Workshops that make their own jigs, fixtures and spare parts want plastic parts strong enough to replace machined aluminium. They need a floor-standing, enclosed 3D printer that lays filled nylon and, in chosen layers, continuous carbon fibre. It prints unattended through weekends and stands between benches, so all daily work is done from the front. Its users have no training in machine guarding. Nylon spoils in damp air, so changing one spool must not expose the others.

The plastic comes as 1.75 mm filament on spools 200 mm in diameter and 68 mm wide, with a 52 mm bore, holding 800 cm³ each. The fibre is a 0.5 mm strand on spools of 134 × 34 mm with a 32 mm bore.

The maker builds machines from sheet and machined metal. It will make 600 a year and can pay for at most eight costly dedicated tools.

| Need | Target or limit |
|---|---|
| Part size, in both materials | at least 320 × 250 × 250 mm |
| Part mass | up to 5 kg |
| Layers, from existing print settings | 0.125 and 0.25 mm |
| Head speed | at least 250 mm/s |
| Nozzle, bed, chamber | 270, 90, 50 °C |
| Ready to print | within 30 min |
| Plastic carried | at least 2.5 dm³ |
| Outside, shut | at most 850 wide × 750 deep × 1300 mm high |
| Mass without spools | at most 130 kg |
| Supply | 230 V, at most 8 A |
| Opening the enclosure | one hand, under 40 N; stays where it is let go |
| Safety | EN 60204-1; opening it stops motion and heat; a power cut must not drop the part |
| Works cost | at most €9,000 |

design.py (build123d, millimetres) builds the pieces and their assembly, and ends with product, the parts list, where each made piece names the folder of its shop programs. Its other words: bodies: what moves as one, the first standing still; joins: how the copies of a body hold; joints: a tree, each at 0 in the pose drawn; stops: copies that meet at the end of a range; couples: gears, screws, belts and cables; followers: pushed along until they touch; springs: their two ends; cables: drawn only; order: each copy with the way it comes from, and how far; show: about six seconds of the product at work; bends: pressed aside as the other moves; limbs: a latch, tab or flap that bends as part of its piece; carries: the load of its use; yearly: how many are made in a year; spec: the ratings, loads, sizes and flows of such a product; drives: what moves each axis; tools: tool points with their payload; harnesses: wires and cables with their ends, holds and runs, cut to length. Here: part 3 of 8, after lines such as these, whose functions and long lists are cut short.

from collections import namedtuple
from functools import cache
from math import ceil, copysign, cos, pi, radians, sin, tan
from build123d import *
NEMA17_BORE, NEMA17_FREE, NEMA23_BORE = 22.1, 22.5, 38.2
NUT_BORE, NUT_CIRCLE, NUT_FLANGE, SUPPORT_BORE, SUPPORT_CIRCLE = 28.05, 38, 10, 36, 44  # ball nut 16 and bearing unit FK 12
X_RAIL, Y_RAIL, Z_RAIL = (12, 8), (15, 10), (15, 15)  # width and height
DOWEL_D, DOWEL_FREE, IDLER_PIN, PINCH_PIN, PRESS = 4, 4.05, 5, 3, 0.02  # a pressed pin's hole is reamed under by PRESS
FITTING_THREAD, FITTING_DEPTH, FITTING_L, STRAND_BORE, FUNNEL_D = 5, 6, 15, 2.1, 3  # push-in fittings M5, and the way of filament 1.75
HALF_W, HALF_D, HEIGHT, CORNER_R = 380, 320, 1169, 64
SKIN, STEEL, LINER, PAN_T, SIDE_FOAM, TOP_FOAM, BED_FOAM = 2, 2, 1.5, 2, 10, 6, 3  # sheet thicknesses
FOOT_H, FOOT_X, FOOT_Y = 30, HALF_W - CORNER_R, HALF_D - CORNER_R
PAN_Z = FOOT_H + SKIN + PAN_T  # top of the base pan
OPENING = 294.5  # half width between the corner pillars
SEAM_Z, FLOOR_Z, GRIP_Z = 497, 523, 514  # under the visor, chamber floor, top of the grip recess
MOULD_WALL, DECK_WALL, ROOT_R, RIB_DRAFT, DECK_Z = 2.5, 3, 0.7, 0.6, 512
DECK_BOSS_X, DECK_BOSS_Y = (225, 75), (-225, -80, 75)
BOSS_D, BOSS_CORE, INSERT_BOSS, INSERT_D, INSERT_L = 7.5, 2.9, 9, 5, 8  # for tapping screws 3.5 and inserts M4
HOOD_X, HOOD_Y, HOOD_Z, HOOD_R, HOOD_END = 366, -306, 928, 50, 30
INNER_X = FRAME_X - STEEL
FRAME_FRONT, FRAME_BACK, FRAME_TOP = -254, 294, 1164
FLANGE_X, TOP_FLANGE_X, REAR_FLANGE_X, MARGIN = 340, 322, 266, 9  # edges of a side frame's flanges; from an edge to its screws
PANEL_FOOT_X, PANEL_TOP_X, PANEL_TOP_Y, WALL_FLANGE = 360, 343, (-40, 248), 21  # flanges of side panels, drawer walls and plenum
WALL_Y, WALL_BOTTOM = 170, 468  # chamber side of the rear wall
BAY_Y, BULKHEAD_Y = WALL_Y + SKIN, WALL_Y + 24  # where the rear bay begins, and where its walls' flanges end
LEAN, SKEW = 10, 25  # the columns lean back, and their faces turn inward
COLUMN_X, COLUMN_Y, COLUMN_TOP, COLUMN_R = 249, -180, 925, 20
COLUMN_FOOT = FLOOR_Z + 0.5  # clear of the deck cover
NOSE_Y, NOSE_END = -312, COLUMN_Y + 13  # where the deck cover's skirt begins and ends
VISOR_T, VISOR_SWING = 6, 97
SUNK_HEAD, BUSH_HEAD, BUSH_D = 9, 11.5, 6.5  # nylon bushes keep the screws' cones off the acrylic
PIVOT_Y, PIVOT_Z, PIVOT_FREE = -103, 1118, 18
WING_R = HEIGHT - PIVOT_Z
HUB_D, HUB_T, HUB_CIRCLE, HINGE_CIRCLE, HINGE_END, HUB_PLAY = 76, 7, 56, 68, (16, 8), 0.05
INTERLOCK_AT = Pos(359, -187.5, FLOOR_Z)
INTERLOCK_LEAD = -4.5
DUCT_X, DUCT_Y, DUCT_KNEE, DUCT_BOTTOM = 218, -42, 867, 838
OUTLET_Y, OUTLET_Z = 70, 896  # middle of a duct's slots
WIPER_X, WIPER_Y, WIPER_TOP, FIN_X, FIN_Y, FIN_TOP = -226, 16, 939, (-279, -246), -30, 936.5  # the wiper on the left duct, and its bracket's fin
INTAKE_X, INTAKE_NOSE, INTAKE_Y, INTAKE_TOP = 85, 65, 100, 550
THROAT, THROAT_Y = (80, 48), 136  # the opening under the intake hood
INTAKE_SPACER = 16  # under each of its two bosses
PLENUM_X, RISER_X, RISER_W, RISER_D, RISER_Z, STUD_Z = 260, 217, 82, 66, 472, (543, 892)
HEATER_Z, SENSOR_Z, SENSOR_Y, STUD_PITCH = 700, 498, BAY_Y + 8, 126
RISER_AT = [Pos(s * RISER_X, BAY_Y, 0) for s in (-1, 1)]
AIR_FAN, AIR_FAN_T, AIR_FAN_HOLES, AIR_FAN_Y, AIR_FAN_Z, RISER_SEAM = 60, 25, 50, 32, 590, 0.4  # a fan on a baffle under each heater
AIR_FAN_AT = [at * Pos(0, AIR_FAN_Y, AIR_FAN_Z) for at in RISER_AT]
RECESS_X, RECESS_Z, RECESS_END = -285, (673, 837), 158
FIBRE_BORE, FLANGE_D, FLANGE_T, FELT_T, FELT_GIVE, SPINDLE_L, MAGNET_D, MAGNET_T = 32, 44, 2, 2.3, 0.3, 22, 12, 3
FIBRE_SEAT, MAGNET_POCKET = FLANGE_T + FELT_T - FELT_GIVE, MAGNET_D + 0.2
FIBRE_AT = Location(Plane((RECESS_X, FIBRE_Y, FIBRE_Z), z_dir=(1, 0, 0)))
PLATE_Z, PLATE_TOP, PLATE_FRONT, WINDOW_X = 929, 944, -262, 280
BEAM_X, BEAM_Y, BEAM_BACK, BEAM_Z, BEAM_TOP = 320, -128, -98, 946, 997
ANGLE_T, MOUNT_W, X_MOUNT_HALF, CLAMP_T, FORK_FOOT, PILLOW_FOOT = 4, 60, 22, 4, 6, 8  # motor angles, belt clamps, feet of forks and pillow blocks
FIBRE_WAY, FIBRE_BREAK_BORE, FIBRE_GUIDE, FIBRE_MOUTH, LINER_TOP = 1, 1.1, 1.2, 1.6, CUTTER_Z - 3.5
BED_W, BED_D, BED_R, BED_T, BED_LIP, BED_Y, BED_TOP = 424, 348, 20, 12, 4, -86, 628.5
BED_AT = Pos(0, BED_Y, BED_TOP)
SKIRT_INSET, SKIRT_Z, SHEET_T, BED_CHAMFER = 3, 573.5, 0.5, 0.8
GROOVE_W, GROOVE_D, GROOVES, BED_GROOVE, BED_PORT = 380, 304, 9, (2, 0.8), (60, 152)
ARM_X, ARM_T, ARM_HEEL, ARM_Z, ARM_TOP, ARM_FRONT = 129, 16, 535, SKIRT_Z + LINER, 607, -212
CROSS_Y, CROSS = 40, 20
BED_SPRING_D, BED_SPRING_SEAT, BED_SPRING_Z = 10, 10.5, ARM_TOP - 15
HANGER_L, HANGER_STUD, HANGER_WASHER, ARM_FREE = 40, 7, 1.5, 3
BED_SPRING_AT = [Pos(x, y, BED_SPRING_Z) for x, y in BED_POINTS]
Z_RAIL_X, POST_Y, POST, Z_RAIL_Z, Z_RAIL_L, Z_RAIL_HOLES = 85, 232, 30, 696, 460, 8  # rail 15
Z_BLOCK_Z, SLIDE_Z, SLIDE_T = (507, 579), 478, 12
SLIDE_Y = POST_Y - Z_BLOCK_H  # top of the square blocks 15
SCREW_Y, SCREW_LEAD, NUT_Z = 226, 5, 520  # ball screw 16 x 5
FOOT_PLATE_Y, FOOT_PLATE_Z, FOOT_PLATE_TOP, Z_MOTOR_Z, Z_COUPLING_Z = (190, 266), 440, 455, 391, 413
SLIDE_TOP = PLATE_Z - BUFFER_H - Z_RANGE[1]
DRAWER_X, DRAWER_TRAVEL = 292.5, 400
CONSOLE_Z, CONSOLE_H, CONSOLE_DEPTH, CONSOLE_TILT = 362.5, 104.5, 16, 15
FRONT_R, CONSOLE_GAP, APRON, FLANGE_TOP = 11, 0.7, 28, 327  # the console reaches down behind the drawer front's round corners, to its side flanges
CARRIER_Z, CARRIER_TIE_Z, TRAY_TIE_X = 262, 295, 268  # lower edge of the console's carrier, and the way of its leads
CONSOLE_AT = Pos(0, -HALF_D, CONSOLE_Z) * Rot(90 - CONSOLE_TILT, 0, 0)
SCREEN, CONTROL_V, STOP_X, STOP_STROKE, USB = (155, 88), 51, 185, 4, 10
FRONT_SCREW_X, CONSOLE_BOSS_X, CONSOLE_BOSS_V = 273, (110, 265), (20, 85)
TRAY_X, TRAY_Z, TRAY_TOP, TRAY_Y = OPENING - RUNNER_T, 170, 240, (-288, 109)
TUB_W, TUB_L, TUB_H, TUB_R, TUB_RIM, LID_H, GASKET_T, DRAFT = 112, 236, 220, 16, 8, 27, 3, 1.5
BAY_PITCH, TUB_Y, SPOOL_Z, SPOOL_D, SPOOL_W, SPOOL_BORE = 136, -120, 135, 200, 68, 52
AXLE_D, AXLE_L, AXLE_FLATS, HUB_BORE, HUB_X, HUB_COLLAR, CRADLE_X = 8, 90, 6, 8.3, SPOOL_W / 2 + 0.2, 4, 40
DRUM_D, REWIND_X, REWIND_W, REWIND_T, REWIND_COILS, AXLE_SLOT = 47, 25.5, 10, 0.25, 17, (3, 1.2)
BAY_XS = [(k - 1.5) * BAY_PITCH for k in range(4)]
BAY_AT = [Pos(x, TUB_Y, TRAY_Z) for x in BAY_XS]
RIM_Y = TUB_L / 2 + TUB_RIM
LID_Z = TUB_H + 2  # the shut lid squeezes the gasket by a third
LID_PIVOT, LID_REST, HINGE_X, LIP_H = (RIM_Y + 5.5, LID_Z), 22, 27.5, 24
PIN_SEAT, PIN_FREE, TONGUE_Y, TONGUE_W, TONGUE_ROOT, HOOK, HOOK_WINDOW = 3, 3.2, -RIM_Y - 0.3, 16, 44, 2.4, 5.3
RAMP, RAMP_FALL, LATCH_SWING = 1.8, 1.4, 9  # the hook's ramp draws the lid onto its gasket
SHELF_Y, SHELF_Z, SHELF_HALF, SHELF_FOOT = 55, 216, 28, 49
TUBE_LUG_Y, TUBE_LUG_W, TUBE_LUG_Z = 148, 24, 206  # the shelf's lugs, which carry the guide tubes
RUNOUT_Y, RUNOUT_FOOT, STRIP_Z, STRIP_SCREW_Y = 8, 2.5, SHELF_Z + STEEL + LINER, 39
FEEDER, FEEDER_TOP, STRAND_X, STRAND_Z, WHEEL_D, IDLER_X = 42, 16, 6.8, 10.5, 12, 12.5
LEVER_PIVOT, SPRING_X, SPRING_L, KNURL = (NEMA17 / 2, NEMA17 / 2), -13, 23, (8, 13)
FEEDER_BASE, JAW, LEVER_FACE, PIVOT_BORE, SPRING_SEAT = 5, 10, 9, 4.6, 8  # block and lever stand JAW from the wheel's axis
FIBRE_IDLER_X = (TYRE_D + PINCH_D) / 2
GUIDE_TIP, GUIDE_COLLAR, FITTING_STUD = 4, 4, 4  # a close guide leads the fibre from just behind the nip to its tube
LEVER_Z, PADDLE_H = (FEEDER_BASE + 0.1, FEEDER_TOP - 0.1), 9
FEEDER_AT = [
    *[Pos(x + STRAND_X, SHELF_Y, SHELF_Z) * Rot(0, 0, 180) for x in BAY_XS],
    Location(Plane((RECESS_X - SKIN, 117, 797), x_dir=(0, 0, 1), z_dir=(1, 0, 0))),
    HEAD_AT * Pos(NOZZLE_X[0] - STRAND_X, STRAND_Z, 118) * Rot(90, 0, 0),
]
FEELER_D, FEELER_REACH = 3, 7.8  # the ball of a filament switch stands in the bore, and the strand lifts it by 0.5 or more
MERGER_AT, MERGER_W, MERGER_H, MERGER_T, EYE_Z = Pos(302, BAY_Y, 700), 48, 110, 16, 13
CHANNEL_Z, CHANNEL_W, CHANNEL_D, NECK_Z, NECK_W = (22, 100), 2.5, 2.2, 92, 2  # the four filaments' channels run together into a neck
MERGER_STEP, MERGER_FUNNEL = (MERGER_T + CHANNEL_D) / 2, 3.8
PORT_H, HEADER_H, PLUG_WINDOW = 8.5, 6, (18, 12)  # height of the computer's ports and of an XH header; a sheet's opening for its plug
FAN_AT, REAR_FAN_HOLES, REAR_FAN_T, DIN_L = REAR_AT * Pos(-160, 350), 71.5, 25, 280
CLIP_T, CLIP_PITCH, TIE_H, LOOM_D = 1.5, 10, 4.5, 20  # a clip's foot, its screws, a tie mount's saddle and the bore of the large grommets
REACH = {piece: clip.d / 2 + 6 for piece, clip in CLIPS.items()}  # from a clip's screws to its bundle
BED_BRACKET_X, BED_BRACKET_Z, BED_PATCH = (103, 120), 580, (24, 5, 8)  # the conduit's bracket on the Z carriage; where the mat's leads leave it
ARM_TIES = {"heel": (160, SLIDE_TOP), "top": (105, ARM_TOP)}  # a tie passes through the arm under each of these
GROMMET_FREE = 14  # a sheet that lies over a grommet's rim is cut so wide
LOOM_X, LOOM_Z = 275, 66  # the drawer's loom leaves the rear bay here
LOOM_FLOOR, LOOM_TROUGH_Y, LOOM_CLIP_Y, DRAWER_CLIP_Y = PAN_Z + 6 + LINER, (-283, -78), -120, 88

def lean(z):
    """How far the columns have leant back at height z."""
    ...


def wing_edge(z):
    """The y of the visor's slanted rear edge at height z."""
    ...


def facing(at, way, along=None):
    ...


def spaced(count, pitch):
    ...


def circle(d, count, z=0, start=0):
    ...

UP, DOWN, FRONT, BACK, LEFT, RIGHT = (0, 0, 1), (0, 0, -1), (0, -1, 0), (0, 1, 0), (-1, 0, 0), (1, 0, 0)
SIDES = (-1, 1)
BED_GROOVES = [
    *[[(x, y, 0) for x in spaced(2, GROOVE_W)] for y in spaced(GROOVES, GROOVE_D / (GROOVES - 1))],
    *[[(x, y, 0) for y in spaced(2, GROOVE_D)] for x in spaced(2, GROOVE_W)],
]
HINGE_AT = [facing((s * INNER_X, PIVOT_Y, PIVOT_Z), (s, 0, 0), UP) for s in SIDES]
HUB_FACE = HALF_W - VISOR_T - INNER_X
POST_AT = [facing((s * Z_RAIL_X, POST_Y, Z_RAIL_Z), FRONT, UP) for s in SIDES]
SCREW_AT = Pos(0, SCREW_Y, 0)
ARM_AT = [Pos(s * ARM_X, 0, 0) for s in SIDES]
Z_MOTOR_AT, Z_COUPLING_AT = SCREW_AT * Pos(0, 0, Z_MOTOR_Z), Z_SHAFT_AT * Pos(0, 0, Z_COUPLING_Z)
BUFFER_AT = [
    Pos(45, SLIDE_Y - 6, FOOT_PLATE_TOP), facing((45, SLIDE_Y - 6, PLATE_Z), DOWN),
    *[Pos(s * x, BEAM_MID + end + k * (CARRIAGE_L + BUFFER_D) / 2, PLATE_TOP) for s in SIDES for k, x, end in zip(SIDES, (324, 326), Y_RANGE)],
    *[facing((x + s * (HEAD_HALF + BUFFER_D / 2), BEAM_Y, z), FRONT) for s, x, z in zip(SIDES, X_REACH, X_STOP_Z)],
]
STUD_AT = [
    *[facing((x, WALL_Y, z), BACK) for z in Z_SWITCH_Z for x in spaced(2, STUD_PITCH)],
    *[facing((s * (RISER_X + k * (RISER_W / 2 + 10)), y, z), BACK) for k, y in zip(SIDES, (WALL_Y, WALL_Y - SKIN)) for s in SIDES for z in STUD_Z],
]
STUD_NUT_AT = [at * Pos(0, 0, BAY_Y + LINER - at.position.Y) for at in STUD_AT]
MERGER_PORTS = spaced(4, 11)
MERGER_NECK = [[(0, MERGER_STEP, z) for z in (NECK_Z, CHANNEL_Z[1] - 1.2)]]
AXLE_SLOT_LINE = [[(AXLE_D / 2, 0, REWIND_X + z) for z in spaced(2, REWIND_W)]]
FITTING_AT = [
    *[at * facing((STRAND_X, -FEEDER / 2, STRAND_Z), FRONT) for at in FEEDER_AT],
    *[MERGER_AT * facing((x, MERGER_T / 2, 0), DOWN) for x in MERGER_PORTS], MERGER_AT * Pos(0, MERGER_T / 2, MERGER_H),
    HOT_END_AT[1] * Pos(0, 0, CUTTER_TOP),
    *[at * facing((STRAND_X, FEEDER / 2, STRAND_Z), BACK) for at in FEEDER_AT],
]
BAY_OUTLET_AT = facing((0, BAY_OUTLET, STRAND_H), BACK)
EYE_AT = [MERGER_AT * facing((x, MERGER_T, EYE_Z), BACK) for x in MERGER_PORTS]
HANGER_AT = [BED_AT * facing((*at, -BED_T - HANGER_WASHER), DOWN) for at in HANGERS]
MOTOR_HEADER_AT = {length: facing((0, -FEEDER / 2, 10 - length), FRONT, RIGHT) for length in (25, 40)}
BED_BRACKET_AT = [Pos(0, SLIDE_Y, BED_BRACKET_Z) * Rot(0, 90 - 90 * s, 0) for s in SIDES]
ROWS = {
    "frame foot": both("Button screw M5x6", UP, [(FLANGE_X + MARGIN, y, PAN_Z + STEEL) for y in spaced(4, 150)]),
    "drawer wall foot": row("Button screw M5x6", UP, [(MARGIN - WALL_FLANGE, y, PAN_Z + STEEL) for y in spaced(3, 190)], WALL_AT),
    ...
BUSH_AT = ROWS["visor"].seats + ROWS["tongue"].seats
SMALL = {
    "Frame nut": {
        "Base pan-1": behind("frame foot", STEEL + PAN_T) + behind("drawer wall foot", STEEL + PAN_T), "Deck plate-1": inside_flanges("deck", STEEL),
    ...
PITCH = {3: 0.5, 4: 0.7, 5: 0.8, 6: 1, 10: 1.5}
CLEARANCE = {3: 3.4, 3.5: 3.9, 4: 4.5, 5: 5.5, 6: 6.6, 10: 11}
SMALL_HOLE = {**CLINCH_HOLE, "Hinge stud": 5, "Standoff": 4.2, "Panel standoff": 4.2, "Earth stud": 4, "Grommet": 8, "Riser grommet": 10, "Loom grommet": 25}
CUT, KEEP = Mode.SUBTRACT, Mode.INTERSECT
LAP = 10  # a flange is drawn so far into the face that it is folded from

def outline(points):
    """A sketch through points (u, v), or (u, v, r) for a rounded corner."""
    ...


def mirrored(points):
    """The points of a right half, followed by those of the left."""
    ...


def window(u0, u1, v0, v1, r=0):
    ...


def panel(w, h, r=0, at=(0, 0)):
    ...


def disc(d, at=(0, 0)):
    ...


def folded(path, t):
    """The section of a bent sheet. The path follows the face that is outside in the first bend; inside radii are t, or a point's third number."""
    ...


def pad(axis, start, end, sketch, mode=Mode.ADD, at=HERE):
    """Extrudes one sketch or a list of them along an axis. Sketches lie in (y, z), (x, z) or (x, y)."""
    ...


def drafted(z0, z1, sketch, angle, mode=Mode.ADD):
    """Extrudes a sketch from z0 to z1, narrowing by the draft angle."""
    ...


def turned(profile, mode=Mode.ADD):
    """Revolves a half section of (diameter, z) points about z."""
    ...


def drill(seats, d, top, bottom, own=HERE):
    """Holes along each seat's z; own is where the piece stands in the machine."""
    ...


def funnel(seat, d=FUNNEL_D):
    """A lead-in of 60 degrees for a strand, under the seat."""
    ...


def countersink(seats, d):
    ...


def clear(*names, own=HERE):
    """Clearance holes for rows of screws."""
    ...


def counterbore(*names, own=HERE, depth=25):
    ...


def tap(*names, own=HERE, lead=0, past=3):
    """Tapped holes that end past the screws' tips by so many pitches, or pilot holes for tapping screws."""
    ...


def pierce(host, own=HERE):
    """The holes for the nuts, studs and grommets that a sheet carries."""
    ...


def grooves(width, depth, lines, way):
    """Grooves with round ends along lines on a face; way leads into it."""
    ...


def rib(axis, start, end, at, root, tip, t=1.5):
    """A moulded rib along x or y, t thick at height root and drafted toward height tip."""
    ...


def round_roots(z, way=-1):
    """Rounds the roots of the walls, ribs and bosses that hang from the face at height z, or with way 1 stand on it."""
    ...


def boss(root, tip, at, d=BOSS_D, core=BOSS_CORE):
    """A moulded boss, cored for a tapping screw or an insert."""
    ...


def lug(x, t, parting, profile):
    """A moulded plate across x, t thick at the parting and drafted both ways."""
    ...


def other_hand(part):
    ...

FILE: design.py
def make_rear_panel():
    low, vent, vent_pitch, vent_z, guard_pitch = 92, (60, 5), (90, 12), (170, 1060), 9
    vents = [(x, middle + z) for middle in vent_z for x in spaced(5, vent_pitch[0]) for z in spaced(5, vent_pitch[1])]
    vents += [(FAN_AT.position.X, FAN_AT.position.Z + z) for z in spaced(8, guard_pitch)]
    with BuildPart() as p:
        pad("y", FRAME_BACK, FRAME_BACK + SKIN, window(-DRAWER_X, DRAWER_X, low, FRAME_TOP + SKIN, 3))
        pad("y", FRAME_BACK, FRAME_BACK + SKIN, [panel(*vent, vent[1] / 2, at) for at in vents], CUT)
        pierce("Rear panel-1")
        clear("rear panel", "rear fan")
    return p.part


def make_visor():
    low = SEAM_Z + 1.5
    with BuildPart() as p:
        pad("z", low, HEIGHT, folded(mirrored([(HALF_W, 0), (HALF_W, -HALF_D, CORNER_R - VISOR_T)]), VISOR_T))
        # The wings' top corners are round about the pivot
        pad("x", -HALF_W, HALF_W, outline([
            (wing_edge(low), low), (wing_edge(HEIGHT), HEIGHT, WING_R), (PIVOT_Y - 20, HEIGHT), (PIVOT_Y - 20, HEIGHT + 5), (5, HEIGHT + 5), (5, low)]), CUT)
        countersink(BUSH_AT, BUSH_HEAD)
        drill(BUSH_AT, BUSH_D, 0, -VISOR_T)
    return p.part


def make_visor_hub():
    own = HINGE_AT[1] * Pos(0, 0, HUB_FACE)
    with BuildPart() as p:
        turned([(0, 0), (HUB_D, 0), (HUB_D, 1 - HUB_T), (HUB_D - 2, -HUB_T), (0, -HUB_T)])
        pad("z", -HUB_T, 0, panel(*HINGE_END, HINGE_END[1] / 2), CUT)  # it slides onto the hinge's flatted shaft, and a set screw takes up the play
        tap("visor", own=own)
        tap("visor hub", own=own, lead=3)
        drill(ROWS["visor hub"].seats, CLEARANCE[4], HUB_D / 2, 3, own)
    return p.part


def nose(inset, back):
    return outline(mirrored([(HOOD_X - inset, NOSE_Y + inset, HOOD_R - inset), (HOOD_X - inset, back)]))


def throat(grow):
    return panel(*(size + 2 * grow for size in THROAT), 4 + grow, (0, THROAT_Y))


def make_deck_cover():
    under, ledge, end = FLOOR_Z - DECK_WALL, SEAM_Z - MOULD_WALL, NOSE_END
    edge_r, ledge_r, grip_r, waist, rib_half, rib_ys = 3, 2, 12, (COLUMN_X + 8, -110), 240, (-280, *DECK_BOSS_Y)
    with BuildPart() as p:
        drafted(ledge, FLOOR_Z, nose(0, end + 20), 1)
        fillet(p.edges().group_by(Axis.Z)[-1], edge_r)
        with BuildPart():  # the ledge that caps the corner pillars
            pad("z", ledge, SEAM_Z, outline(mirrored([(HALF_W, -HALF_D, CORNER_R), (HALF_W, end + 20)])))
            fillet(edges().group_by(Axis.Z)[-1], ledge_r)
        drafted(ledge, under, nose(MOULD_WALL, end + 30), 1, CUT)
        pad("x", -HALF_W, HALF_W, outline([(end - 2, ledge), (end, under), (end, FLOOR_Z), (end + 30, FLOOR_Z), (end + 30, ledge)]), CUT)
        pad("z", under, FLOOR_Z, outline(mirrored([(INNER_X - 1, end), (INNER_X - 1, waist[1], 5), (*waist, 5), (waist[0], WALL_Y - 0.5)])))
        pad("y", -HALF_D, NOSE_Y + 5, outline(mirrored([(OPENING, ledge), (OPENING - 0.5, GRIP_Z, grip_r)])), CUT)  # grip recess
        # Ribs and bosses that stand on the deck plate
        for y in rib_ys:
            rib("x", -rib_half, rib_half, y, under, DECK_Z)
        for seat in ROWS["deck cover"].seats:
            boss(under, DECK_Z, seat.position)
        drafted(under, DECK_Z, throat(3), RIB_DRAFT)  # this collar leads the air down to the plenum
        drafted(DECK_Z, under, throat(1.6), RIB_DRAFT, CUT)
        round_roots(under)
        pad("z", under, FLOOR_Z, throat(0), CUT)
        drill([INTERLOCK_AT * Pos(INTERLOCK_LEAD, 0)], 3.5, 0, -DECK_WALL)
        clear("intake", "interlock")
    return p.part


# ======== Chamber
LEANING = Pos(0, COLUMN_Y, FLOOR_Z) * Rot(-LEAN, 0, 0)  # its z runs up a column's front edge


def column_face(x):
    """How far the column's face lies behind its outer edge at x, square to the lean."""
    return (HOOD_X - abs(x)) * tan(radians(SKEW))


def make_column_right():
    side_flange, rear_flange = 58, 26
    with BuildPart() as p:
        pad("z", -HALF_D, HEIGHT, folded([(HOOD_X, side_flange), (HOOD_X, 0), (COLUMN_X, column_face(COLUMN_X), COLUMN_R), (COLUMN_X, 2 * HALF_D)], SKIN), at=LEANING)
        pad("z", COLUMN_FOOT, COLUMN_TOP, window(0, HALF_W, -HALF_D, WALL_Y - LAP), KEEP)
        for z in (-3, (COLUMN_TOP - FLOOR_Z) / cos(radians(LEAN))):  # the sharp fold ends square
            pad("z", z, z + 5, outline([(HALF_W, -5), (HALF_W, 10), (HOOD_X - 8, 10), (HOOD_X - 15, -5)]), CUT, LEANING)
        pad("z", COLUMN_FOOT, COLUMN_TOP, folded([(COLUMN_X, WALL_Y - LAP), (COLUMN_X, WALL_Y), (COLUMN_X + rear_flange, WALL_Y)], SKIN))
        drill(STUD_AT[8:], 4, SKIN, 0)
        clear("column")
    return p.part


def make_column_left():
    mouth = Vector(RECESS_X, column_face(RECESS_X))
    inward = Vector(-sin(radians(SKEW)), cos(radians(SKEW))) * 2 * SKIN
    with BuildPart() as recess:  # its edge is square to the column's face
        pad("z", -HALF_D, HEIGHT, outline([tuple(mouth - inward)[:2], (0, 0), (0, 2 * HALF_D), (RECESS_X, 2 * HALF_D), tuple(mouth + inward)[:2]]), at=LEANING)
        pad("y", -HALF_D, RECESS_END, window(-HALF_W, 0, *RECESS_Z), KEEP)
    with BuildPart() as p:
        add(other_hand(make_column_right()))
        add(recess.part, mode=CUT)
        drill(SMALL["Grommet"]["Rear wall-1"], GROMMET_FREE, 0, -2 * SKIN)
    return p.part


def make_fibre_bay():
    back, low, high, mouth = RECESS_X - SKIN, RECESS_Z[0] - SKIN, RECESS_Z[1] + SKIN, -COLUMN_X - SKIN
    bend = back + 2 * SKIN

    def inside(x, z):
        """The y of the column's inside."""
        return COLUMN_Y + lean(z) + (column_face(x) + SKIN / cos(radians(SKEW))) / cos(radians(LEAN))

    with BuildPart() as p:
        pad("y", COLUMN_Y, RECESS_END - 3, folded([(mouth, low), (back, low), (back, high), (mouth, high)], SKIN))
        pad("z", low + 5, high - 5, folded([(back, RECESS_END - LAP), (back, RECESS_END + SKIN), (mouth, RECESS_END + SKIN)], SKIN))
        # Beyond the bends, floor and roof close up to the end wall
        pad("x", bend + 1, mouth, [window(RECESS_END - LAP, RECESS_END - 0.5, z, z + SKIN) for z in (low, high - SKIN)])
        pad("x", bend + 1, mouth, window(RECESS_END, RECESS_END + SKIN, RECESS_Z[0] + 0.5, RECESS_Z[1] - 0.5))
        # Its front edges follow the inside of the column
        edge = [(inside(bend, top), z) for top, zs in ((low + SKIN, (low, low + 2 * SKIN)), (high, (high - 2 * SKIN, high))) for z in zs]
        pad("x", back, mouth, outline([*edge, (-HALF_D, high), (-HALF_D, low)]), CUT)
        for top in (low + SKIN, high):
            pad("z", top - SKIN, top, outline([
                (bend, inside(bend, top)), (mouth, inside(mouth, top), COLUMN_R + 1), (mouth, 0), (0, 0), (0, -HALF_D), (bend, -HALF_D)]), CUT)
        drill([FEEDER_AT[4]], NEMA17_FREE, SKIN, 0)
        pierce("Fibre bay-1")
        clear("feeder", "lever", "fibre spindle")
    return p.part


def make_air_duct_right():
    bend, outlets, outlet, pitch = 2 * LINER, 12, (5, 26), 11
    with BuildPart() as p:
        pad("y", DUCT_Y + bend, WALL_Y - 0.5, folded([(COLUMN_X, COLUMN_TOP), (DUCT_X, COLUMN_TOP), (DUCT_X, DUCT_KNEE), (COLUMN_X - 1.1, DUCT_BOTTOM)], LINER))
        pad("z", DUCT_KNEE + 4, COLUMN_TOP - 5, folded([(DUCT_X, DUCT_Y + LAP), (DUCT_X, DUCT_Y), (DUCT_X + LAP, DUCT_Y)], LINER))
        pad("y", DUCT_Y, DUCT_Y + LINER, outline([
            (DUCT_X + bend, COLUMN_TOP), (COLUMN_X - 0.5, COLUMN_TOP), (COLUMN_X - 0.5, DUCT_BOTTOM), (DUCT_X + bend, DUCT_KNEE - bend)]))
        pad("x", DUCT_X, DUCT_X + LINER, [panel(*outlet, outlet[0] / 2, (OUTLET_Y + y, OUTLET_Z)) for y in spaced(outlets, pitch)], CUT)
    return p.part


def make_air_duct_left():
    with BuildPart() as p:
        add(other_hand(make_air_duct_right()))
        pierce("Air duct left-1")
    return p.part


def make_wiper_bracket():
    (tip, heel), side, clear_z = FIN_X, -COLUMN_X - 12, COLUMN_TOP + 2.5 * LINER
    with BuildPart() as p:
        pad("x", side, heel, folded([(FIN_Y + LAP, COLUMN_TOP), (FIN_Y, COLUMN_TOP), (FIN_Y, clear_z)], LINER))
        pad("z", COLUMN_TOP, COLUMN_TOP + LINER, window(side, -DUCT_X, FIN_Y + 6, WIPER_Y + 14, 2))
        pad("y", FIN_Y, FIN_Y + LINER, outline([(heel, clear_z), (heel, FIN_TOP, 2), (tip + 7, FIN_TOP, 17), (tip, clear_z)]))
        clear("wiper")
        pierce("Wiper bracket-1")
    return p.part


def make_wall_strip():
    with BuildPart() as p:
        pad("y", WALL_Y - SKIN, WALL_Y, window(5 - WINDOW_X, WINDOW_X - 5, COLUMN_TOP + 0.5, BEAM_Z - 0.5, 2))
        clear("wall strip")
    return p.part


def intake_plan(inset):
    return window(inset - INTAKE_NOSE, INTAKE_NOSE - inset, INTAKE_Y + 1 + inset, WALL_Y - 2 - inset, 5 - inset)


def make_intake_hood():
    roof = INTAKE_TOP - MOULD_WALL
    with BuildPart() as p:
        drafted(roof, INTAKE_TOP, outline(mirrored([(INTAKE_NOSE, INTAKE_Y, 4), (INTAKE_X, INTAKE_Y + 32, 4), (INTAKE_X, WALL_Y - 1, 4)])), 1)
        fillet(p.edges().group_by(Axis.Z)[-1], 1)
        drafted(roof, FLOOR_Z, intake_plan(0), RIB_DRAFT)
        drafted(FLOOR_Z, roof, intake_plan(1.6), RIB_DRAFT, CUT)
        drafted(FLOOR_Z, roof, panel(2 * INTAKE_X, THROAT[1], at=(0, THROAT_Y)), 1, CUT)  # air enters from both sides, under the eaves
        for seat in ROWS["intake"].seats:
            boss(roof, FLOOR_Z + INTAKE_SPACER, seat.position, INSERT_BOSS, INSERT_D)
        round_roots(roof)
    return p.part


def make_plenum():
    top = DECK_Z - STEEL
    with BuildPart() as p:
        pad("y", INTAKE_Y + 3, WALL_Y - 0.5, folded(mirrored([(PLENUM_X + WALL_FLANGE, top), (PLENUM_X, top), (PLENUM_X, RISER_Z + LINER)]), LINER))
        pad("x", 2 * LINER - PLENUM_X, PLENUM_X - 2 * LINER, folded([(INTAKE_Y + LAP, RISER_Z), (INTAKE_Y, RISER_Z), (INTAKE_Y, top)], LINER))
        clear("plenum")
    return p.part


def make_riser():
    half, flange, relief = RISER_W / 2 - LINER, 18, RISER_D - 3 * LINER
    with BuildPart() as p:
        pad("z", RISER_Z + 3, COLUMN_TOP - 3, folded(mirrored([(RISER_W / 2 + flange, 0), (half, 0), (half, RISER_D - LINER)]), LINER))
        pad("x", 2 * LINER - half, half - 2 * LINER, folded([(RISER_SEAM, RISER_Z), (RISER_D, RISER_Z), (RISER_D, COLUMN_TOP), (RISER_SEAM, COLUMN_TOP)], LINER))
        # Beyond the bends, ends and sides close up; silicone seals these seams and the corners' reliefs
        pad("y", RISER_SEAM, relief, [window(RISER_SEAM - half, half - RISER_SEAM, z, z + LINER) for z in (RISER_Z, COLUMN_TOP - LINER)])
        pad("z", RISER_Z, COLUMN_TOP, [folded([(s * (RISER_W / 2 + flange), 0), (s * half, 0), (s * half, relief)], LINER) for s in SIDES])
        pierce("Riser-2", RISER_AT[1])
        drill(SMALL["Grommet"]["Rear wall-1"], GROMMET_FREE, LINER, 0, RISER_AT[0])
        drill(STUD_AT, CLEARANCE[4], 10, 0, RISER_AT[1])
        clear("chamber heater", "fan baffle", own=RISER_AT[1])
    return p.part


def make_fan_baffle():
    half, flange, front, back = RISER_W / 2 - LINER, 18, RISER_SEAM - AIR_FAN_Y, RISER_D - LINER - AIR_FAN_Y
    with BuildPart() as p:
        pad("y", front, back - LINER, folded(mirrored([(half, -flange), (half, 0)]), LINER))
        pad("z", -LINER, 0, window(3 * LINER - half, half - 3 * LINER, 0, back - RISER_SEAM))
        pad("z", -LINER, 0, disc(AIR_FAN - 4), CUT)
        pierce("Fan baffle-2", AIR_FAN_AT[1])
    return p.part


def make_sensor_bar():
    width, socket = 20, 13
    with BuildPart() as p:
        pad("y", BAY_Y, SENSOR_Y, panel(STUD_PITCH + width, width, 3, (0, STUD_Z[1])))
        drill(STUD_AT, CLEARANCE[4], 10, 0)
        drill(STUD_NUT_AT, socket, 12, 0)
        tap("home")
    return p.part


def make_fibre_spindle():
    floor, journal = SPINDLE_L - 2 * MAGNET_T, FIBRE_BORE - 0.3
    with BuildPart() as p:
        turned([(0, 0), (FLANGE_D, 0), (FLANGE_D, FLANGE_T), (journal, FLANGE_T), (journal, SPINDLE_L - 1), (journal - 2, SPINDLE_L),
                (MAGNET_POCKET, SPINDLE_L), (MAGNET_POCKET, floor), (0, floor)])
        tap("fibre spindle", own=FIBRE_AT)
    return p.part


def make_spindle_cap():
    rim, rim_t, knob, height = 38, 2.5, 14, 10
    with BuildPart() as p:
        # The magnet draws the spigot in, so that the rim presses the spool onto the felt; the knob pulls it off
        turned([(0, -MAGNET_T), (MAGNET_D - 1, -MAGNET_T), (MAGNET_D, 0.5 - MAGNET_T), (MAGNET_D, 0), (rim, 0), (rim, rim_t - 0.5), (rim - 1, rim_t),
                (knob, rim_t), (knob, height - 1), (knob - 2, height), (0, height)])
    return p.part


# ======== Drawer
def on_console(v, w):
    """The y and z of a point v up the console's face and w out of it."""
    return tuple((CONSOLE_AT * Pos(0, v, w)).position)[1:]


def make_drawer_front():
    relief, flange_x, lip = FLANGE_TOP + SKIN, FRONT_SCREW_X - 6, -FRAME_BACK - 2
    with BuildPart() as p:
        pad("z", FOOT_H + 2 * SKIN, FLANGE_TOP, folded(mirrored([(flange_x, TRAY_Y[0]), (DRAWER_X, TRAY_Y[0]), (DRAWER_X, -HALF_D)]), SKIN))
        pad("y", -HALF_D, SKIN - HALF_D, outline(mirrored([
            (DRAWER_X - 2 * SKIN, FLANGE_TOP), (DRAWER_X - 2 * SKIN, relief), (DRAWER_X, relief), (DRAWER_X, CONSOLE_Z, FRONT_R)])))  # bend relief
        # A lip stiffens the lower edge against a kick, and the flanges clear the base pan
        pad("x", 3 * SKIN - DRAWER_X, DRAWER_X - 3 * SKIN, folded([(lip, FOOT_H), (-HALF_D, FOOT_H), (-HALF_D, FOOT_H + LAP)], SKIN))
        pad("x", -DRAWER_X, DRAWER_X, window(lip, 0, 0, PAN_Z + 6, 2), CUT)
        pierce("Drawer front-1")
    return p.part


def make_console_carrier():
    top, knee = (on_console(v, -CONSOLE_DEPTH) for v in (CONSOLE_H - 4, -APRON - STEEL))
    with BuildPart() as p:
        pad("x", 4 - DRAWER_X, DRAWER_X - 4, folded([top, knee, (TRAY_Y[0], knee[1]), (TRAY_Y[0], CARRIER_Z)], STEEL))
        pad("z", -CONSOLE_DEPTH - STEEL, -CONSOLE_DEPTH, panel(36, 46, 3, (STOP_X, CONTROL_V)), CUT, CONSOLE_AT)
        pierce("Console carrier-1")
        clear("console", "cheek", "carrier")
    return p.part


def console_plan(inset, low=-APRON):
    return outline(mirrored([(DRAWER_X - inset, low + inset, 4 - inset), (DRAWER_X - inset, CONSOLE_H - inset, FRONT_R - inset)]))


def apron_face(v, inset):
    """A point on the console's apron, which steps back behind the drawer front and hangs plumb."""
    return v, v * tan(radians(CONSOLE_TILT)) - SKIN - 0.3 - inset


def console_inside():
    with BuildPart() as p:
        drafted(-CONSOLE_DEPTH, -MOULD_WALL, console_plan(MOULD_WALL), 1)
        ends = -APRON, 2 * MOULD_WALL
        pad("x", -HALF_W, HALF_W, outline([*[apron_face(v, MOULD_WALL) for v in ends], *[(v, -CONSOLE_DEPTH) for v in ends[::-1]]]), KEEP)
        fillet(p.faces().sort_by(Axis.Z)[-1].edges(), ROOT_R)
        drafted(-CONSOLE_DEPTH, -MOULD_WALL, console_plan(MOULD_WALL, CONSOLE_GAP), 1)
    return p.part


def make_console():
    bosses = [Vector(s * x, v) for s in SIDES for x in CONSOLE_BOSS_X for v in CONSOLE_BOSS_V]
    with BuildPart() as p:
        drafted(-CONSOLE_DEPTH, 0, console_plan(0), 1)
        fillet(p.edges().group_by(Axis.Z)[-1], 1)
        pad("x", -HALF_W, HALF_W, outline([(-APRON, 1), (CONSOLE_GAP + 0.3, 1), (*apron_face(CONSOLE_GAP, 0), ROOT_R), apron_face(-APRON, 0)]), CUT)
        add(console_inside(), mode=CUT)
        # Ribs tie the bosses of the inserts to the top wall
        for at in bosses[::2]:
            rib("y", at.Y, CONSOLE_H - MOULD_WALL / 2, at.X, -MOULD_WALL, -10)
        for at in bosses:
            boss(-MOULD_WALL, -CONSOLE_DEPTH, at, INSERT_BOSS, INSERT_D)
        round_roots(-MOULD_WALL)
        pad("z", -MOULD_WALL, 0, [panel(SCREEN[0] + 0.6, SCREEN[1] + 0.6, 2, (0, CONTROL_V)), panel(USB + 0.2, USB + 0.2, 1, (-STOP_X, CONTROL_V))], CUT)
        pad("z", -MOULD_WALL, 0, disc(22.4, (STOP_X, CONTROL_V)), CUT)  # 22 hole, with its key notch
        pad("z", -MOULD_WALL, 0, panel(3.2, 4, at=(STOP_X, CONTROL_V + 10.9)), CUT)
    return p.part


def make_drawer_tray():
    low, front, heel, seat, edge = TRAY_Z - LINER, TRAY_Y[0] + 2 * LINER, -130, -CONSOLE_DEPTH - STEEL, 8
    v0, v1 = CONSOLE_BOSS_V[0] - edge, CONSOLE_BOSS_V[1] + edge
    with BuildPart() as p:
        pad("y", front, TRAY_Y[1], folded(mirrored([(TRAY_X, TRAY_TOP), (TRAY_X, low)]), LINER))
        pad("x", 3.5 - TRAY_X, TRAY_X - 3.5, folded([(TRAY_Y[0], TRAY_TOP), (TRAY_Y[0], low), (TRAY_Y[0] + LAP, low)], LINER))
        # The sides rise as cheeks behind the console, and take a blow on the stop button or a pull on the grip
        for s in SIDES:
            pad("x", s * (TRAY_X - LINER), s * TRAY_X, outline([
                (front, TRAY_TOP), (front, FLANGE_TOP + LAP, 10), on_console(v0, seat - LAP), on_console(v1, seat - LAP), (heel, TRAY_TOP)]))
            pad("y", v0, v1, folded([(s * (CONSOLE_BOSS_X[1] - edge), seat), (s * TRAY_X, seat), (s * TRAY_X, seat - LAP)], LINER), at=CONSOLE_AT)
        clear("drawer front", "cheek")
        pierce("Drawer tray-1")
    return p.part


def make_loom_trough():
    low, lip, tab, rolls = LOOM_FLOOR - LINER, LOOM_X - LOOM_D / 2 - 3, LOOM_X - REACH["Drawer clamp"] - MARGIN, LOOM_CLIP_Y - 20
    wall = [(OPENING, low + 26), (OPENING, low)]
    with BuildPart() as p:
        pad("y", LOOM_TROUGH_Y[0], rolls, folded([*wall, (lip, low), (lip, low + 12)], LINER))
        pad("y", rolls, LOOM_TROUGH_Y[1], folded([*wall, (tab, low)], LINER))
        pad("z", low, LOOM_FLOOR, window(tab - LAP, lip + 5, rolls, rolls + 3, 1.5), CUT)  # bend relief
        pierce("Loom trough-1")
        clear("loom trough")
    return p.part


def make_feeder_shelf():
    half = 245
    with BuildPart() as p:
        pad("x", -half, half, Pos(SHELF_Y, 0) * folded(mirrored([(SHELF_FOOT, TRAY_Z), (SHELF_HALF, TRAY_Z), (SHELF_HALF, SHELF_Z)]), STEEL))
        for x in spaced(3, BAY_PITCH):
            pad("x", x - TUBE_LUG_W / 2, x + TUBE_LUG_W / 2,
                folded([(TUBE_LUG_Y + STEEL, SHELF_Z), (TUBE_LUG_Y + STEEL, TRAY_Z), (SHELF_Y + SHELF_FOOT - LAP, TRAY_Z)], STEEL))
        drill(FEEDER_AT[:4], NEMA17_FREE, STEEL, 0)
        for at in FEEDER_AT[:4]:
            pad("z", 0, 2 * HEADER_H, panel(*PLUG_WINDOW, 2), CUT, at * MOTOR_HEADER_AT[40])
        pierce("Feeder shelf-1")
        clear("shelf", "feeder", "lever")
    return p.part


def make_sensor_strip():
    half, tab = BAY_XS[-1] + 20, 10
    with BuildPart() as p:
        pad("z", STRIP_Z - LINER, STRIP_Z, [window(-half, half, RUNOUT_Y - 7, SHELF_Y - FEEDER / 2 - 2, 3),
                                            *[window(x - tab, x + tab, RUNOUT_Y, STRIP_SCREW_Y + 7, 3) for x in spaced(3, BAY_PITCH)]])
        pierce("Sensor strip-1")
        clear("sensor strip")
    return p.part


def bay_plan(grow):
    return panel(TUB_W + 2 * grow, TUB_L + 2 * grow, TUB_R + grow)


def bay_moulding():
    y, z = LID_PIVOT
    rest = z + y - TUB_L / 2 + LID_REST * tan(radians(DRAFT))
    with BuildPart() as p:
        drafted(TUB_H, 0, bay_plan(0), DRAFT)
        fillet(p.edges().group_by(Axis.Z)[0], 4)
        pad("z", TUB_H - MOULD_WALL, TUB_H, bay_plan(TUB_RIM))
        round_roots(TUB_H - MOULD_WALL)
        # Two gussets carry the hinge pin, and the open lid lies on their horns
        for s in SIDES:
            lug(s * HINGE_X, 3, TUB_H, outline([
                (TUB_L / 2 - 3, TUB_H - 58), (y + LID_REST + 1, TUB_H - 8), (y + LID_REST + 2, TUB_H), (y + LID_REST, rest), (y + 16, rest - 0.5), (y + 6, z + 4.5),
                (y - 4.5, z + 4.5, 4.5), (y - 5, TUB_H), (TUB_L / 2 - 3, TUB_H)]))
        with BuildPart(mode=CUT):
            drafted(TUB_H, MOULD_WALL, bay_plan(-MOULD_WALL), DRAFT)
            fillet(edges().group_by(Axis.Z)[0], 4 - MOULD_WALL)
        drafted(TUB_H - MOULD_WALL, TUB_H - LIP_H, window(-14, 14, -RIM_Y, MOULD_WALL - RIM_Y), RIB_DRAFT)  # the latch hooks under this lip
        drill(all_of("Floor seal"), 7.5, MOULD_WALL, 0, BAY_AT[0])
    return p.part


def make_spool_bay():
    with BuildPart() as p:
        add(bay_moulding())
        pad("x", -TUB_W / 2, TUB_W / 2, disc(PIN_SEAT, LID_PIVOT), CUT)
        drill([BAY_OUTLET_AT], SMALL_HOLE["Grommet"], 1, -2 * MOULD_WALL)
    return p.part


def lid_moulding():
    (y, z), hook, tongue, tip = LID_PIVOT, TUB_H - LIP_H, TONGUE_Y, TONGUE_Y + HOOK + RAMP
    with BuildPart() as p:
        drafted(LID_Z, LID_Z + LID_H, bay_plan(0), DRAFT)
        fillet(p.edges().group_by(Axis.Z)[-1], 4)
        pad("z", LID_Z, LID_Z + MOULD_WALL, [bay_plan(TUB_RIM), window(-TONGUE_ROOT / 2 - 3, TONGUE_ROOT / 2 + 3, tongue - 2, 0, 1.5)])
        round_roots(LID_Z + MOULD_WALL, 1)
        with BuildPart(mode=CUT):
            drafted(LID_Z, LID_Z + LID_H - MOULD_WALL, bay_plan(-MOULD_WALL), DRAFT)
            fillet(edges().group_by(Axis.Z)[-1], 4 - MOULD_WALL)
        for s in SIDES:
            lug(s * (HINGE_X - 3.3), 3, z, outline([
                (TUB_L / 2 - 1.5, z), (y - 4.2, z), (y - 4, z - 4, 3.5), (y + 4, z - 4, 3.5), (y + 4.2, z), (y + 4, z + 3, 4), (TUB_L / 2 - 1.5, z + 18)]))
        # Latch tongue, with a window over its hook for the mould
        with BuildPart():
            pad("x", -TONGUE_W / 2, TONGUE_W / 2, outline([
                (tongue - 2, LID_Z), (tongue - 0.2, LID_Z), (tongue, hook), (tongue + HOOK, hook), (tip, hook - RAMP_FALL), (tip - 0.1, hook - 3),
                (tongue, hook - 9), (tongue - 0.2, hook - 12), (tongue - 1.6, hook - 12)]))
            drafted(LID_Z, hook - 12, panel(TONGUE_W, 10, at=(0, tongue)), 1, KEEP)
            for x in spaced(2, 7):  # only ribs are left of the lead-in
                drafted(hook - 10, hook - 3, window(x - 2.75, x + 2.75, tongue, tip + 1), 1, CUT)
        with BuildPart():  # the tongue widens past the window, and hangs from the rim on both sides of it
            pad("x", -TONGUE_ROOT / 2, TONGUE_ROOT / 2, outline([(tongue - 2, LID_Z), (tongue - 0.2, LID_Z), (tongue - 0.55, hook - 12), (tongue - 1.6, hook - 12)]))
            pad("y", tongue - 2, tongue, outline(mirrored([(TONGUE_W / 2 - 1, hook - 6), (TONGUE_ROOT / 2, LID_Z)])), KEEP)
        pad("z", LID_Z, LID_Z + MOULD_WALL, window(-TONGUE_W / 2, TONGUE_W / 2, tongue - 0.2, tongue + HOOK_WINDOW), CUT)
    return p.part


def make_bay_lid():
    with BuildPart() as p:
        add(lid_moulding())
        pad("x", -TUB_W / 2, TUB_W / 2, disc(PIN_FREE, LID_PIVOT), CUT)
    return p.part


def make_bay_gasket():
    with BuildPart() as p:
        pad("z", 0, GASKET_T, bay_plan(2))
        pad("z", 0, GASKET_T, bay_plan(-2), CUT)
    return p.part


def make_spool_cradle():
    side, toe, half, horn, seat, top = CRADLE_X, 12, 35, 15, AXLE_FLATS / 2 + 0.15, SPOOL_Z + 14
    with BuildPart() as p:
        pad("y", -half, half, folded([(side, top), (side, MOULD_WALL), (toe, MOULD_WALL)], LINER))
        pad("x", 0, side, outline(mirrored([(half, 0), (half, 20), (horn, top, 4), (seat, top, 2), (seat, SPOOL_Z - AXLE_D / 2, 1)])), KEEP)
        clear("bay", own=BAY_AT[0])
    return p.part

def make_spool_axle():
    shoulder = HUB_X + HUB_COLLAR
    with BuildPart() as p:
        add(Pos(0, 0, -AXLE_L / 2) * make_dowel(AXLE_D, AXLE_L))
        pad("y", -AXLE_D / 2, AXLE_D / 2, [window(s * AXLE_FLATS / 2, s * AXLE_D, k * shoulder, k * AXLE_L) for s in SIDES for k in SIDES], CUT)
        grooves(*AXLE_SLOT, AXLE_SLOT_LINE, LEFT)  # for the spring's hook
    return p.part


def make_spool_hub():
    flange, plug, boss_d, boss_l = SPOOL_BORE + 8, 14, 13, 3
    with BuildPart() as p:
        # Two of these plug the spool's bore from either side and run on the axle
        turned([(HUB_BORE + 0.1, HUB_COLLAR), (boss_d - 1, HUB_COLLAR), (boss_d + 2, MOULD_WALL, 1), (flange, MOULD_WALL), (flange, 0),
                (SPOOL_BORE - 0.6, 0, ROOT_R), (SPOOL_BORE - 0.9, -plug), (DRUM_D, -plug), (DRUM_D - 0.3, 0, 1), (boss_d, 0, ROOT_R),
                (boss_d - 1, -boss_l), (HUB_BORE + 0.1, -boss_l), (HUB_BORE, 0)])
        for at in circle(SPOOL_BORE - 1.8, 6):  # crush ribs take up the scatter of both mouldings
            add(Pos(at) * round_part([(0, 0), (2.4, 0), (1.8, -10), (0.6, -13), (0, -13)]))
    return p.part


# ======== Feeders
def make_feeder_block():
    half, strand, nose, nose_y, ledge_y = FEEDER / 2, (STRAND_X, STRAND_Z), (4.5, LEVER_FACE), -6, -12
    with BuildPart() as p:
        pad("z", STEEL, FEEDER_BASE, panel(FEEDER, FEEDER, 3))
        # The nose leads the strand away from the wheel, and stops the lever
        pad("z", FEEDER_BASE, FEEDER_TOP, outline([
            (-half, -half, 3), (half, -half, 3), (half, ledge_y), (nose[1], ledge_y, 1.5), (nose[1], nose_y),
            (nose[0], nose_y, 1), (nose[0], -JAW, 1.5), (-half, -JAW)]))
        pad("z", STEEL, FEEDER_BASE, disc(WHEEL_D + 1), CUT)
        pad("y", -half, 0, disc(STRAND_BORE, strand), CUT)
        funnel(facing((STRAND_X, nose_y, STRAND_Z), BACK))
        pad("y", -half, FITTING_DEPTH - half, disc(FITTING_THREAD, strand), CUT)
        pad("y", -SPRING_L / 2, -JAW, disc(SPRING_SEAT, (SPRING_X, STRAND_Z)), CUT)
        clear("feeder", "lever", own=FEEDER_AT[0])
    return p.part


def make_feeder_lever(idler_x=IDLER_X):
    half, strand, slot, slot_end, inlet = FEEDER / 2, (STRAND_X, STRAND_Z), 4.4, 6, 2.5
    with BuildPart() as p:
        pad("z", *LEVER_Z, outline([(-half, JAW, 2), (LEVER_FACE, JAW, 2), (LEVER_FACE, 0.5 - JAW), (half - 2, 0.5 - JAW, 3), (half, half, 4), (-half, half, 2)]))
        pad("z", STRAND_Z - slot / 2, STRAND_Z + slot / 2, window(0, half, -JAW, slot_end), CUT)  # for the pinch bearing
        pad("z", FEEDER_BASE, FEEDER_TOP, [disc(PINCH_PIN - PRESS, (idler_x, 0)), disc(PIVOT_BORE, LEVER_PIVOT)], CUT)
        pad("y", slot_end, half, disc(inlet, strand), CUT)
        pad("y", half - FITTING_DEPTH, half, disc(FITTING_THREAD, strand), CUT)
        pad("y", JAW, SPRING_L / 2, disc(SPRING_SEAT, (SPRING_X, STRAND_Z)), CUT)
    return p.part


def make_fibre_lever():
    half, paddle = FEEDER / 2, (-34, -18)
    with BuildPart() as p:
        add(make_feeder_lever(FIBRE_IDLER_X))
        pad("z", LEVER_Z[0], LEVER_Z[1] + PADDLE_H, window(*paddle, JAW, half, 2))
        pad("z", *LEVER_Z, window(-half, paddle[1], JAW, half))
    return p.part


def make_fibre_guide():
    stem, tail, end = STRAND_BORE - 0.1, 2.4, FEEDER / 2 + 1
    collar = FEEDER / 2 - FITTING_DEPTH, FEEDER / 2 - FITTING_STUD - 0.1  # it is shut in under the outlet's fitting
    with BuildPart() as p:
        turned([(FIBRE_WAY + 0.4, GUIDE_TIP), (stem - 0.3, GUIDE_TIP), (stem, GUIDE_TIP + 1), (stem, collar[0]), *[(GUIDE_COLLAR, z) for z in collar],
                (tail, collar[1]), (tail, end), (FIBRE_WAY, end), (FIBRE_WAY, GUIDE_TIP + 0.2)])
    return p.part


def make_lever_sleeve():
    return tube(PIVOT_BORE - 0.05, 3.1, FEEDER_TOP - FEEDER_BASE)


def make_drive_wheel():
    bore, low, top, groove = 5, FEEDER_BASE + 0.5, 22, 10.5
    with BuildPart() as p:
        turned([(bore, low), (WHEEL_D, low), (WHEEL_D, top - 0.5), (WHEEL_D - 1, top), (bore, top)])
        for z in (KNURL[0] - 1, KNURL[1]):  # the band between these grooves is knurled and hardened
            turned([(groove, z), (WHEEL_D, z), (WHEEL_D, z + 1), (groove, z + 1)], CUT)
        tap("drive wheel", own=FEEDER_AT[0], lead=2, past=2)
    return p.part


def merger_channel(x):
    """The middle line, in x and z, of the channel from one inlet to the neck."""
    knee, slant = CHANNEL_Z[0] + 10, 18
    with BuildLine() as way:
        FilletPolyline((x, CHANNEL_Z[0] + 1.5), (x, knee), (0, knee + abs(x) / tan(radians(slant))), (0, NECK_Z), radius=50)
    return way.wire()


def make_merging_block():
    half, inlets, outlet, overrun = MERGER_W / 2, FITTING_AT[6:10], FITTING_AT[10:11], 1.5
    with BuildPart() as p:
        pad("y", 0, MERGER_T, window(-half, half, 0, MERGER_H, 3))
        pad("y", MERGER_STEP, MERGER_T, window(-half, half, *CHANNEL_Z), CUT)  # seat of the cover
        with BuildSketch(Plane.XZ.offset(-MERGER_STEP)):
            add([Face(merger_channel(x).offset_2d(CHANNEL_W / 2)) for x in MERGER_PORTS])
        extrude(amount=CHANNEL_D, mode=CUT)
        grooves(NECK_W, CHANNEL_D, MERGER_NECK, FRONT)
        drill(inlets + outlet, FITTING_THREAD, 0, -FITTING_DEPTH - 0.5, MERGER_AT)
        # The inlets are narrower than the channels and the outlet is wider than the neck, so that a filament's tip meets no ledge
        drill(inlets, STRAND_BORE, 0, -CHANNEL_Z[0] - overrun, MERGER_AT)
        for at in inlets:
            funnel(MERGER_AT.inverse() * at * Pos(0, 0, -FITTING_DEPTH - 0.5), MERGER_FUNNEL)
        drill(outlet, 2.4, 0, CHANNEL_Z[1] - MERGER_H - overrun, MERGER_AT)
        drill(EYE_AT, 5, 0, -5.5, MERGER_AT)  # M5x0.5 for the filament sensors
        drill(EYE_AT, FEELER_D + 0.2, 0, -MERGER_T / 2, MERGER_AT)
        clear("merger", own=MERGER_AT)
    return p.part


def make_merger_cover():
    with BuildPart() as p:
        pad("y", MERGER_STEP, MERGER_STEP + STEEL, window(-MERGER_W / 2, MERGER_W / 2, CHANNEL_Z[0] + 0.3, CHANNEL_Z[1] - 0.3, 2))
        clear("merger", own=MERGER_AT)
    return p.part


# ======== Z stage
def make_z_foot_plate():
    cable_slot, slot_x = (60, 26, 13), 305
    with BuildPart() as p:
        pad("z", FOOT_PLATE_Z, FOOT_PLATE_TOP, window(-INNER_X, INNER_X, *FOOT_PLATE_Y))
        drill([SCREW_AT], SUPPORT_BORE, FOOT_PLATE_TOP, FOOT_PLATE_Z)  # FK 12 mount
        drill(BUFFER_AT, 4, 0, -9)
        pad("z", FOOT_PLATE_Z, FOOT_PLATE_TOP, [panel(*cable_slot, (s * slot_x, SCREW_Y)) for s in SIDES], CUT)
        drill(all_of("Dowel")[:4], DOWEL_FREE, 14, 0)
        counterbore("post foot")
        tap("foot plate", "screw support", "z motor")
    return p.part


def make_z_post():
    with BuildPart() as p:
        # rail bed 15, with a shoulder for the rail's datum edge
        pad("x", FOOT_PLATE_TOP - Z_RAIL_Z, PLATE_Z - Z_RAIL_Z, [window(-POST / 2, POST / 2, -POST, 0), window(Z_RAIL[0] / 2, POST / 2, 0, 2)])
        drill(SMALL["Dowel"]["Z post-2"], DOWEL_D - PRESS, 12, -2, POST_AT[1])
        tap("z rail", "post foot", "post top", own=POST_AT[1])
    return p.part


def make_z_motor_mount():
    height = FOOT_PLATE_Z - Z_MOTOR_Z
    with BuildPart() as p:
        pad("z", 0, height, panel(MOUNT_W, MOUNT_W, 4))
        pad("z", 0, height, disc(NEMA23_BORE), CUT)  # NEMA 23 mount
        pad("y", 0, MOUNT_W / 2, panel(20, 26, 4, (0, Z_COUPLING_Z - Z_MOTOR_Z)), CUT)  # a key reaches the coupling
        clear("z motor", own=Z_MOTOR_AT)
    return p.part


def make_z_carriage():
    half, foot, knee = ARM_X + 10, 110, 50
    with BuildPart() as p:
        pad("y", SLIDE_Y - SLIDE_T, SLIDE_Y, outline(mirrored([(foot, SLIDE_Z, 5), (half, SLIDE_Z + knee, 5), (half, SLIDE_TOP, 2)])))
        clear("z block", "nut block", "arm")
        tap("striker")
        tap("bed loom bracket", past=9)
    return p.part


def make_bed_loom_bracket():
    (toe, side), half, reach = BED_BRACKET_X, 16, 63
    with BuildPart() as p:
        pad("z", -half, half, folded([(toe, 0), (side, 0), (side, reach)], STEEL))
        clear("bed loom bracket", own=BED_BRACKET_AT[1])
        pierce("Bed loom bracket-2", BED_BRACKET_AT[1])
    return p.part


def make_nut_block():
    width, height = 52, 40
    with BuildPart() as p:
        pad("z", 0, height, panel(width, 2 * (SCREW_Y - SLIDE_Y)))
        pad("z", 0, height, disc(NUT_BORE), CUT)  # nut housing 16
        drill([Pos(at) for at in circle(NUT_CIRCLE, 2)], 5, 12, 0)  # the flange's two spare holes
        tap("nut block", "ball nut", own=SCREW_AT * Pos(0, 0, NUT_Z))
    return p.part


def make_bed_arm():
    root, haunch, neck = SLIDE_Y - SLIDE_T, (92, 150), (120, 145)
    with BuildPart() as p:
        pad("x", -ARM_T / 2, ARM_T / 2, outline([
            (ARM_FRONT, ARM_Z), (haunch[0], ARM_Z, 12), (haunch[1], ARM_HEEL, 12), (root, ARM_HEEL),
            (root, SLIDE_TOP), (neck[1], SLIDE_TOP, 12), (neck[0], ARM_TOP, 12), (ARM_FRONT, ARM_TOP, 3)]))  # the step leads the bed's lines low through the wall
        pad("x", -ARM_T / 2, ARM_T / 2, [disc(5, (y, z - 7)) for y, z in ARM_TIES.values()], CUT)
        drill(BED_SPRING_AT, BED_SPRING_SEAT, CROSS, 0, ARM_AT[1])
        counterbore("bed", own=ARM_AT[1])
        clear("cross bar", own=ARM_AT[1])
        tap("arm", own=ARM_AT[1])
    return p.part


def make_cross_bar():
    half = ARM_X - ARM_T / 2
    own = Pos(0, CROSS_Y, ARM_TOP)
    with BuildPart() as p:
        pad("z", -CROSS, 0, panel(2 * half, CROSS))
        drill(BED_SPRING_AT, BED_SPRING_SEAT, CROSS, 0, own)
        clear("bed", own=own)
        tap("cross bar", own=own)
    return p.part


# ======== Bed
def bed_plan(inset):
    return panel(BED_W - 2 * inset, BED_D - 2 * inset, BED_R - inset)


def make_bed_plate():
    with BuildPart() as p:
        pad("z", -BED_LIP, 0, bed_plan(0))
        chamfer(p.edges().group_by(Axis.Z)[-1], BED_CHAMFER)
        pad("z", -BED_T, -BED_LIP, bed_plan(SKIRT_INSET + LINER + 1))
        # Vacuum grooves, and the M5 port that draws on them
        grooves(*BED_GROOVE, BED_GROOVES, DOWN)
        pad("z", -BED_T, 0, disc(1.5, BED_PORT), CUT)
        pad("z", -BED_T, 7 - BED_T, disc(FITTING_THREAD, BED_PORT), CUT)
        drill(HANGER_AT, 5, 0, -HANGER_STUD - 3 * PITCH[5], BED_AT)  # M5
        tap("bed", "bed earth", own=BED_AT)
    return p.part
